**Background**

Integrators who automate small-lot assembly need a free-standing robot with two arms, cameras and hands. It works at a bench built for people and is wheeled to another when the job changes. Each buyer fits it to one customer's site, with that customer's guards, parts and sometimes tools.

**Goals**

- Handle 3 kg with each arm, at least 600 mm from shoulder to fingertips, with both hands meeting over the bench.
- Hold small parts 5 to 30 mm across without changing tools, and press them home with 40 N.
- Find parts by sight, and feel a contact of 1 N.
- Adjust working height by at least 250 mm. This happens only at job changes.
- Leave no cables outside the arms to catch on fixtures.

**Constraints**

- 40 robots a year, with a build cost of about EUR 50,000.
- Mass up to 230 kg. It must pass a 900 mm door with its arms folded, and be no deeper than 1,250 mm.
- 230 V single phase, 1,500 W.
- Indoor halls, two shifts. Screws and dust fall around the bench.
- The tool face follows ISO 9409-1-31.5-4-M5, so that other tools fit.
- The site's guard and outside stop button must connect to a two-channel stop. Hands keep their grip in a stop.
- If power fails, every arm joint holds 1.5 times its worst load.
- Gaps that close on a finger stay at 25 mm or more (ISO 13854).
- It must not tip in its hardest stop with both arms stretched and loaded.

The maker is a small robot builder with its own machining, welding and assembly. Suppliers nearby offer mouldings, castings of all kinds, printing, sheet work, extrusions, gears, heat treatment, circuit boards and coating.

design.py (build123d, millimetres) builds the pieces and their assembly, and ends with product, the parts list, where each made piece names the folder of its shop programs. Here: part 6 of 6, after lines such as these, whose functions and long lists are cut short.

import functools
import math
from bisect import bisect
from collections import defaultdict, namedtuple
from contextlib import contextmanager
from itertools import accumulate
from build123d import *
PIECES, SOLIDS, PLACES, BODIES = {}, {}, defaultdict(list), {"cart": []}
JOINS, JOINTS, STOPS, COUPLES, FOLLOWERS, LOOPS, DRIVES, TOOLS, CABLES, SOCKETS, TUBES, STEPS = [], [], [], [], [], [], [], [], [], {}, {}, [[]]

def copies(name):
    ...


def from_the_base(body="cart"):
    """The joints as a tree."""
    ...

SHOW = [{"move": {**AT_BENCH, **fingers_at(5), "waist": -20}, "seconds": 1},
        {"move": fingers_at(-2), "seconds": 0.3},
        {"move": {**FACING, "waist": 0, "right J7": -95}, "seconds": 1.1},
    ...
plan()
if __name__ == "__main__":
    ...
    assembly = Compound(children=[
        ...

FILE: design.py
        *copies("Button screw M4x8"),  # Button screw M4x8
        *copies("Button panel"),  # Button panel
        *copies("Slot insert"),  # Slot insert
        *copies("Button screw M3x10"),  # Button screw M3x10
        *copies("Docking stud"),  # Docking stud
        *copies("Lift table"),  # Lift table
        *copies("Lift connector"),  # Lift connector
        *copies("Duct head"),  # Duct head
        *copies("Cable duct"),  # Cable duct
        *copies("Grommet 10x3"),  # Grommet 10x3
        *copies("Cable clip"),  # Cable clip
        *copies("Guide shaft"),  # Guide shaft
        *copies("Cap screw M16x35"),  # Cap screw M16x35
        *copies("Spindle socket"),  # Spindle socket
        *copies("Stay block"),  # Stay block
        *copies("Cap screw M6x35"),  # Cap screw M6x35
        *copies("Cap screw M10x25"),  # Cap screw M10x25
        *copies("Cap screw M6x30"),  # Cap screw M6x30
        *copies("Stop washer"),  # Stop washer
        *copies("Stop pillar"),  # Stop pillar
        *copies("Chest frame"),  # Chest frame
        *copies("Bearing cap 25"),  # Bearing cap 25
        *copies("Bearing 6804 outer ring"),  # Bearing 6804 outer ring
        *copies("Bearing 6804 inner ring"),  # Bearing 6804 inner ring
        *copies("Shaft seal 22x32x5"),  # Shaft seal 22x32x5
        *copies("Input shaft 25"),  # Input shaft 25
        *copies("Wave generator 25"),  # Wave generator 25
        *copies("O-ring 67x1"),  # O-ring 67x1
        *copies("Circular spline 25"),  # Circular spline 25
        *copies("Flexspline 25"),  # Flexspline 25
        *copies("Shaft seal 20x26x4"),  # Shaft seal 20x26x4
        *copies("Preload washer 32"),  # Preload washer 32
        *copies("Guide tube 25x62"),  # Guide tube 25x62
        *copies("Pulley 36T bore 20"),  # Pulley 36T bore 20
        *copies("Set screw M3x6"),  # Set screw M3x6
        *copies("Cap screw M3x40"),  # Cap screw M3x40
        *copies("Motor post 14"),  # Motor post 14
        *copies("Servo housing 150"),  # Servo housing 150
        *copies("Preload washer 22"),  # Preload washer 22
        *copies("Servo shaft 150"),  # Servo shaft 150
        *copies("Servo 150 W rotor"),  # Servo 150 W rotor
        *copies("Bearing 608 outer ring"),  # Bearing 608 outer ring
        *copies("Bearing 608 inner ring"),  # Bearing 608 inner ring
        *copies("Servo 150 W stator"),  # Servo 150 W stator
        *copies("Servo shield"),  # Servo shield
        *copies("Bearing 688 outer ring"),  # Bearing 688 outer ring
        *copies("Bearing 688 inner ring"),  # Bearing 688 inner ring
        *copies("Lead bush"),  # Lead bush
        *copies("Cap screw M3x10"),  # Cap screw M3x10
        *copies("Twin brake 39"),  # Twin brake 39
        *copies("Twin brake disc 39"),  # Twin brake disc 39
        *copies("Brake 39"),  # Brake 39
        *copies("Brake disc 39"),  # Brake disc 39
        *copies("Encoder ring 36"),  # Encoder ring 36
        *copies("Encoder 36"),  # Encoder 36
        *copies("Cap screw M2x25"),  # Cap screw M2x25
        *copies("Cap screw M2x20"),  # Cap screw M2x20
        *copies("Motor plate 40"),  # Motor plate 40
        *copies("Button screw M3x8"),  # Button screw M3x8
        *copies("Pulley 24T bore 8"),  # Pulley 24T bore 8
        *copies("Belt 222"),  # Belt 222
        *copies("Cap screw M3x25"),  # Cap screw M3x25
        *copies("Shoulder flange"),  # Shoulder flange
        *copies("Dowel 4x12"),  # Dowel 4x12
        *copies("Lead grip J1"),  # Lead grip J1
        *copies("Neck spine"),  # Neck spine
        *copies("Chest drive"),  # Chest drive
        *copies("Cap screw M2x6"),  # Cap screw M2x6
        *copies("Chest lead clamp"),  # Chest lead clamp
        *copies("Friction washer"),  # Friction washer
        *copies("Cap screw M10x45"),  # Cap screw M10x45
        *copies("Head arm"),  # Head arm
        *copies("Dowel 8x28"),  # Dowel 8x28
        *copies("Wave washer"),  # Wave washer
        *copies("Lock nut"),  # Lock nut
        *copies("Plunger ball"),  # Plunger ball
        *copies("Plunger"),  # Plunger
        *copies("Chest front"),  # Chest front
        *copies("Chest back left"),  # Chest back left
        *copies("Chest back right"),  # Chest back right
        *copies("Head hood"),  # Head hood
        *copies("Camera plate"),  # Camera plate
        *copies("Camera"),  # Camera
        *copies("Cap screw M3x8"),  # Cap screw M3x8
        *copies("Head shell"),  # Head shell
        *copies("Head underside"),  # Head underside
        *copies("Window"),  # Window
        *copies("Window ring"),  # Window ring
        *copies("Tapping screw 2.9x8"),  # Tapping screw 2.9x8
        *copies("Light strip"),  # Light strip
        *copies("Lamp board"),  # Lamp board
        *copies("Tapping screw 2.9x16"),  # Tapping screw 2.9x16
        *copies("Neck shell left"),  # Neck shell left
        *copies("Neck shell right"),  # Neck shell right
        *copies("Shoulder"),  # Shoulder
        *copies("Belt 237"),  # Belt 237
        *copies("Pulley guard J2"),  # Pulley guard J2
        *copies("Shoulder cover"),  # Shoulder cover
        *copies("Lift link"),  # Lift link
        *copies("Trim plate"),  # Trim plate
        *copies("Cap screw M3x6"),  # Cap screw M3x6
        *copies("Lead grip J2"),  # Lead grip J2
        *copies("Motor housing 20"),  # Motor housing 20
        *copies("Preload washer 26"),  # Preload washer 26
        *copies("Rotor shaft 20"),  # Rotor shaft 20
        *copies("Rotor 50"),  # Rotor 50
        *copies("Bearing 6803 outer ring"),  # Bearing 6803 outer ring
        *copies("Bearing 6803 inner ring"),  # Bearing 6803 inner ring
        *copies("Stator 50"),  # Stator 50
        *copies("End shield 20"),  # End shield 20
        *copies("Set screw M2x4"),  # Set screw M2x4
        *copies("Brake 42"),  # Brake 42
        *copies("Brake disc 42"),  # Brake disc 42
        *copies("Encoder 42"),  # Encoder 42
        *copies("Encoder ring 42"),  # Encoder ring 42
        *copies("Wave generator 20"),  # Wave generator 20
        *copies("O-ring 53x1"),  # O-ring 53x1
        *copies("Circular spline 20"),  # Circular spline 20
        *copies("Flexspline 20"),  # Flexspline 20
        *copies("Shaft seal 15x21x3"),  # Shaft seal 15x21x3
        *copies("Guide tube 20x71"),  # Guide tube 20x71
        *copies("Cap screw M3x30"),  # Cap screw M3x30
        *copies("Shoulder cap"),  # Shoulder cap
        *copies("Upper arm"),  # Upper arm
        *copies("Lead grip J3"),  # Lead grip J3
        *copies("Bearing cap 20"),  # Bearing cap 20
        *copies("Input shaft 20"),  # Input shaft 20
        *copies("Bearing 6802 outer ring"),  # Bearing 6802 outer ring
        *copies("Bearing 6802 inner ring"),  # Bearing 6802 inner ring
        *copies("Preload washer 24"),  # Preload washer 24
        *copies("Guide tube 20x42"),  # Guide tube 20x42

        *copies("Pulley 32T bore 17"),  # Pulley 32T bore 17
        *copies("Set screw M3x5"),  # Set screw M3x5
        *copies("Servo housing 100"),  # Servo housing 100
        *copies("Servo shaft 100"),  # Servo shaft 100
        *copies("Servo 100 W rotor"),  # Servo 100 W rotor
        *copies("Servo 100 W stator"),  # Servo 100 W stator
        *copies("Belt 366"),  # Belt 366
        *copies("Upper arm drive"),  # Upper arm drive
        *copies("Upper arm lead clamp"),  # Upper arm lead clamp
        *copies("Pulley guard J4"),  # Pulley guard J4
        *copies("Motor cover"),  # Motor cover
        *copies("Upper arm cover"),  # Upper arm cover
        *copies("Elbow"),  # Elbow
        *copies("Elbow pad"),  # Elbow pad
        *copies("Lead grip J4"),  # Lead grip J4
        *copies("Motor housing 17"),  # Motor housing 17
        *copies("Preload washer 21"),  # Preload washer 21
        *copies("Rotor shaft 17"),  # Rotor shaft 17
        *copies("Rotor 38"),  # Rotor 38
        *copies("Bearing 6801 outer ring"),  # Bearing 6801 outer ring
        *copies("Bearing 6801 inner ring"),  # Bearing 6801 inner ring
        *copies("Stator 38"),  # Stator 38
        *copies("End shield 17"),  # End shield 17
        *copies("Brake 33"),  # Brake 33
        *copies("Brake disc 33"),  # Brake disc 33
        *copies("Encoder 33"),  # Encoder 33
        *copies("Encoder ring 33"),  # Encoder ring 33
        *copies("Wave generator 17"),  # Wave generator 17
        *copies("O-ring 47x1"),  # O-ring 47x1
        *copies("Circular spline 17"),  # Circular spline 17
        *copies("Flexspline 17"),  # Flexspline 17
        *copies("Shaft seal 11x16x3"),  # Shaft seal 11x16x3
        *copies("Guide tube 17x68"),  # Guide tube 17x68
        *copies("Dowel 2x6"),  # Dowel 2x6
        *copies("Cap screw M3x20"),  # Cap screw M3x20
        *copies("Cap screw M3x4"),  # Cap screw M3x4
        *copies("Elbow cover"),  # Elbow cover
        *copies("Cap screw M3x16"),  # Cap screw M3x16
        *copies("Elbow panel"),  # Elbow panel
        *copies("Button screw M3x6"),  # Button screw M3x6
        *copies("Forearm"),  # Forearm
        *copies("Cap screw M3x12"),  # Cap screw M3x12
        *copies("Lead grip J5"),  # Lead grip J5
        *copies("Blanking plug"),  # Blanking plug
        *copies("Wrist"),  # Wrist
        *copies("Wrist back cover"),  # Wrist back cover
        *copies("Cap screw M2.5x12"),  # Cap screw M2.5x12
        *copies("Bearing cap 17"),  # Bearing cap 17
        *copies("Input shaft 17"),  # Input shaft 17
        *copies("Sealing plug"),  # Sealing plug
        *copies("Preload washer 16"),  # Preload washer 16
        *copies("Pulley 30T bore 12"),  # Pulley 30T bore 12
        *copies("Wrist sleeve"),  # Wrist sleeve
        *copies("Set screw M3x10"),  # Set screw M3x10
        *copies("Lead grip J6"),  # Lead grip J6
        *copies("Forearm drive"),  # Forearm drive
        *copies("Forearm lead clamp"),  # Forearm lead clamp
        *copies("Cap screw M2x8"),  # Cap screw M2x8
        *copies("Servo housing 50"),  # Servo housing 50
        *copies("Servo shaft 50"),  # Servo shaft 50
        *copies("Servo 50 W rotor"),  # Servo 50 W rotor
        *copies("Servo 50 W stator"),  # Servo 50 W stator
        *copies("Belt 249"),  # Belt 249
        *copies("Forearm belt cover"),  # Forearm belt cover
        *copies("Button screw M2.5x6"),  # Button screw M2.5x6
        *copies("Forearm cable cover"),  # Forearm cable cover
        *copies("Forearm plate"),  # Forearm plate
        *copies("Motor housing 11"),  # Motor housing 11
        *copies("Preload washer 19"),  # Preload washer 19
        *copies("Rotor shaft 11"),  # Rotor shaft 11
        *copies("Rotor 30"),  # Rotor 30
        *copies("Bearing 6800 outer ring"),  # Bearing 6800 outer ring
        *copies("Bearing 6800 inner ring"),  # Bearing 6800 inner ring
        *copies("Stator 30"),  # Stator 30
        *copies("End shield 11"),  # End shield 11
        *copies("Brake 30"),  # Brake 30
        *copies("Brake disc 30"),  # Brake disc 30
        *copies("Encoder 30"),  # Encoder 30
        *copies("Encoder ring 30"),  # Encoder ring 30
        *copies("Wave generator 11"),  # Wave generator 11
        *copies("O-ring 31x1"),  # O-ring 31x1
        *copies("Circular spline 11"),  # Circular spline 11
        *copies("Flexspline 11"),  # Flexspline 11
        *copies("Shaft seal 9x13x3"),  # Shaft seal 9x13x3
        *copies("Guide tube 11x58"),  # Guide tube 11x58
        *copies("Cap screw M2x16"),  # Cap screw M2x16
        *copies("Wrist cover"),  # Wrist cover
        *copies("Lead grip J7"),  # Lead grip J7
        *copies("Sensor base"),  # Sensor base
        *copies("Cap screw M2.5x10"),  # Cap screw M2.5x10
        *copies("Quartz cell"),  # Quartz cell
        *copies("O-ring 64x1.5"),  # O-ring 64x1.5
        *copies("Sensor body"),  # Sensor body
        *copies("Socket cap"),  # Socket cap
        *copies("Amplifier board"),  # Amplifier board
        *copies("Tool flange"),  # Tool flange
        *copies("Dowel 5x10"),  # Dowel 5x10
        *copies("Hand plate"),  # Hand plate
        *copies("Cable bush"),  # Cable bush
        *copies("Hand board spacer"),  # Hand board spacer
        *copies("Hand board"),  # Hand board
        *copies("Hand base"),  # Hand base
        *copies("Finger gearmotor"),  # Finger gearmotor
        *copies("Finger gearmotor shaft"),  # Finger gearmotor shaft
        *copies("Palm gearmotor"),  # Palm gearmotor
        *copies("Palm lead screw"),  # Palm lead screw
        *copies("Hand core"),  # Hand core
        *copies("Dowel 3x10"),  # Dowel 3x10
        *copies("Palm guide"),  # Palm guide
        *copies("Arm camera"),  # Arm camera
        *copies("Pinion bush"),  # Pinion bush
        *copies("Slide bush"),  # Slide bush
        *copies("Pinion"),  # Pinion
        *copies("Jaw guide"),  # Jaw guide
        *copies("Jaw X"),  # Jaw X
        *copies("Rack"),  # Rack
        *copies("Jaw Y"),  # Jaw Y
        *copies("Palm stem"),  # Palm stem
        *copies("Palm"),  # Palm
        *copies("Finger bushing"),  # Finger bushing
        *copies("Finger block"),  # Finger block
        *copies("Set screw M4x4"),  # Set screw M4x4
        *copies("Finger"),  # Finger
        *copies("Finger pad"),  # Finger pad
        *copies("Finger rod"),  # Finger rod
        *copies("Set screw M5x8"),  # Set screw M5x8
        *copies("Hand case"),  # Hand case
        *copies("Cap screw M2x3"),  # Cap screw M2x3
        *copies("Cap screw M3x35"),  # Cap screw M3x35
        *copies("Handle bar"),  # Handle bar
        *copies("Bar collar"),  # Bar collar
        *copies("Screen bracket"),  # Screen bracket
        *copies("Screen case"),  # Screen case
        *copies("Button screw M4x10"),  # Button screw M4x10
        *copies("Screen"),  # Screen
        *copies("Button screw M4x12"),  # Button screw M4x12
        *copies("Handle tee"),  # Handle tee
        *copies("Handle grip"),  # Handle grip
        *copies("Handle stay"),  # Handle stay
        *copies("Dowel 4x40"),  # Dowel 4x40
        *copies("Set screw M6x16"),  # Set screw M6x16
        *copies("Rear panel"),  # Rear panel
        *copies("Fan"),  # Fan
        *copies("Mains inlet"),  # Mains inlet
        *copies("Breaker"),  # Breaker
        *copies("User socket"),  # User socket
        *copies("Guard socket"),  # Guard socket
        *copies("Enabling socket"),  # Enabling socket
        *copies("Ethernet socket"),  # Ethernet socket
        *copies("Crank bearing"),  # Crank bearing
        *copies("Button screw M5x10"),  # Button screw M5x10
        *copies("Earth nut"),  # Earth nut
        *copies("Front panel"),  # Front panel
        *copies("Side panel"),  # Side panel
        *copies("Button screw M5x8"),  # Button screw M5x8
        *copies("Crank"),  # Crank
    ])

    product = {
        "name": "Dual-arm assembly robot",
        "yearly": 40,
        "pieces": PIECES,
        "bodies": BODIES,
        "joins": JOINS,
        "joints": from_the_base(),
        "stops": STOPS,
        "loops": LOOPS,
        "couples": COUPLES,
        "followers": FOLLOWERS,
        "drives": DRIVES,
        "tools": TOOLS,
        # Rails. 230 V, 15 A: inlet, breaker, filter, two contactors in series, the waist's amplifier and the arm supply; earth has studs on base plate, rear panel and lift table,
        # and a core in each mains lead and the waist motor's. No mains passes the waist: all above it runs on isolated low voltage, earthed at its supplies (PELV).
        # 48 V, 2 x 20 A: the arm supply, by a trunk to each chest drive, on by 10 A to the upper arm drive and by 5 A to the forearm drive.
        # 24 V, 20 A: the power supply, behind the filter, by a fused output each to both computers, the fan and the stop board. 3.6 V, 1 mA: backup cell, by the stop board to all encoders.
        # 5 V, 2 A and 24 V, 1 A: the vision computer's ports, one lead each to four head cameras, lamp board and screen. 3.3 V, 0.1 A: made on each board in the hand.
        # Waist motor (2.6 A, 7.8 A peak) and brake: 6 mm cable, its encoder: 3 mm cable, to the servo amplifier. All that goes into the pedestal parts at the lift connector.
        # J1, J2 (8 A peak), J3 (5 A): chest drive. J4 (5 A), J5 (4 A): upper arm drive. J6 (4 A), J7 (2 A): forearm drive. Each has one lead for motor and brake and one for its encoder.
        # A frameless stator's lead passes end shield and brake to its socket. Every lead is made and tested with both plugs on, and is threaded from its drive's end; the slit grips and bushes follow.
        # Signal lead, from the stop board through all three drives: 24 V, 2 A that no stop cuts, the brakes' 24 V, both torque-off lines, 3.6 V, CAN and RS-485 (motion computer), video (vision computer).
        # Hand: that 24 V, 1 A, RS-485 and video from the forearm drive to the amplifier board (quartz cells, accelerometer), and on to the hand board (three motors, arm camera); it keeps its grip in a stop.
        # Stop: two channels through both stop buttons and the guard socket's outside one to the safety relay. Its instant output has the motion computer brake the axes; after 0.5 s the others
        # drop both contactors, all torque-off lines and the brakes' 24 V, 3 A. Each coil has a contact of its own, and its wire stays in the cart. Waist and arms each have two torque-off outputs
        # of their own, whose test pulses find a short to 24 V or to each other, and trip. A pair of diodes keeps each arm's brake line from feeding back.
        # Key switch on automatic: the guard must be shut, and only the reset button outside it, on the guard socket, starts the robot. On teach: a three-position switch on the enabling socket
        # stands for the guard, the deck's reset button works, and the tools move at 250 mm/s at most. Both resets pass the contactors' mirror contacts.
        # The release button, while it is held, feeds the brakes without drive power, and the axis chosen on the screen is freed.
        "cables": CABLES,
        "order": STEPS[0],
        "show": SHOW,
        "spec": {"grams": 200000, "size": [None, 1101, 1495], "volts": 230, "watts": 1500},
    }
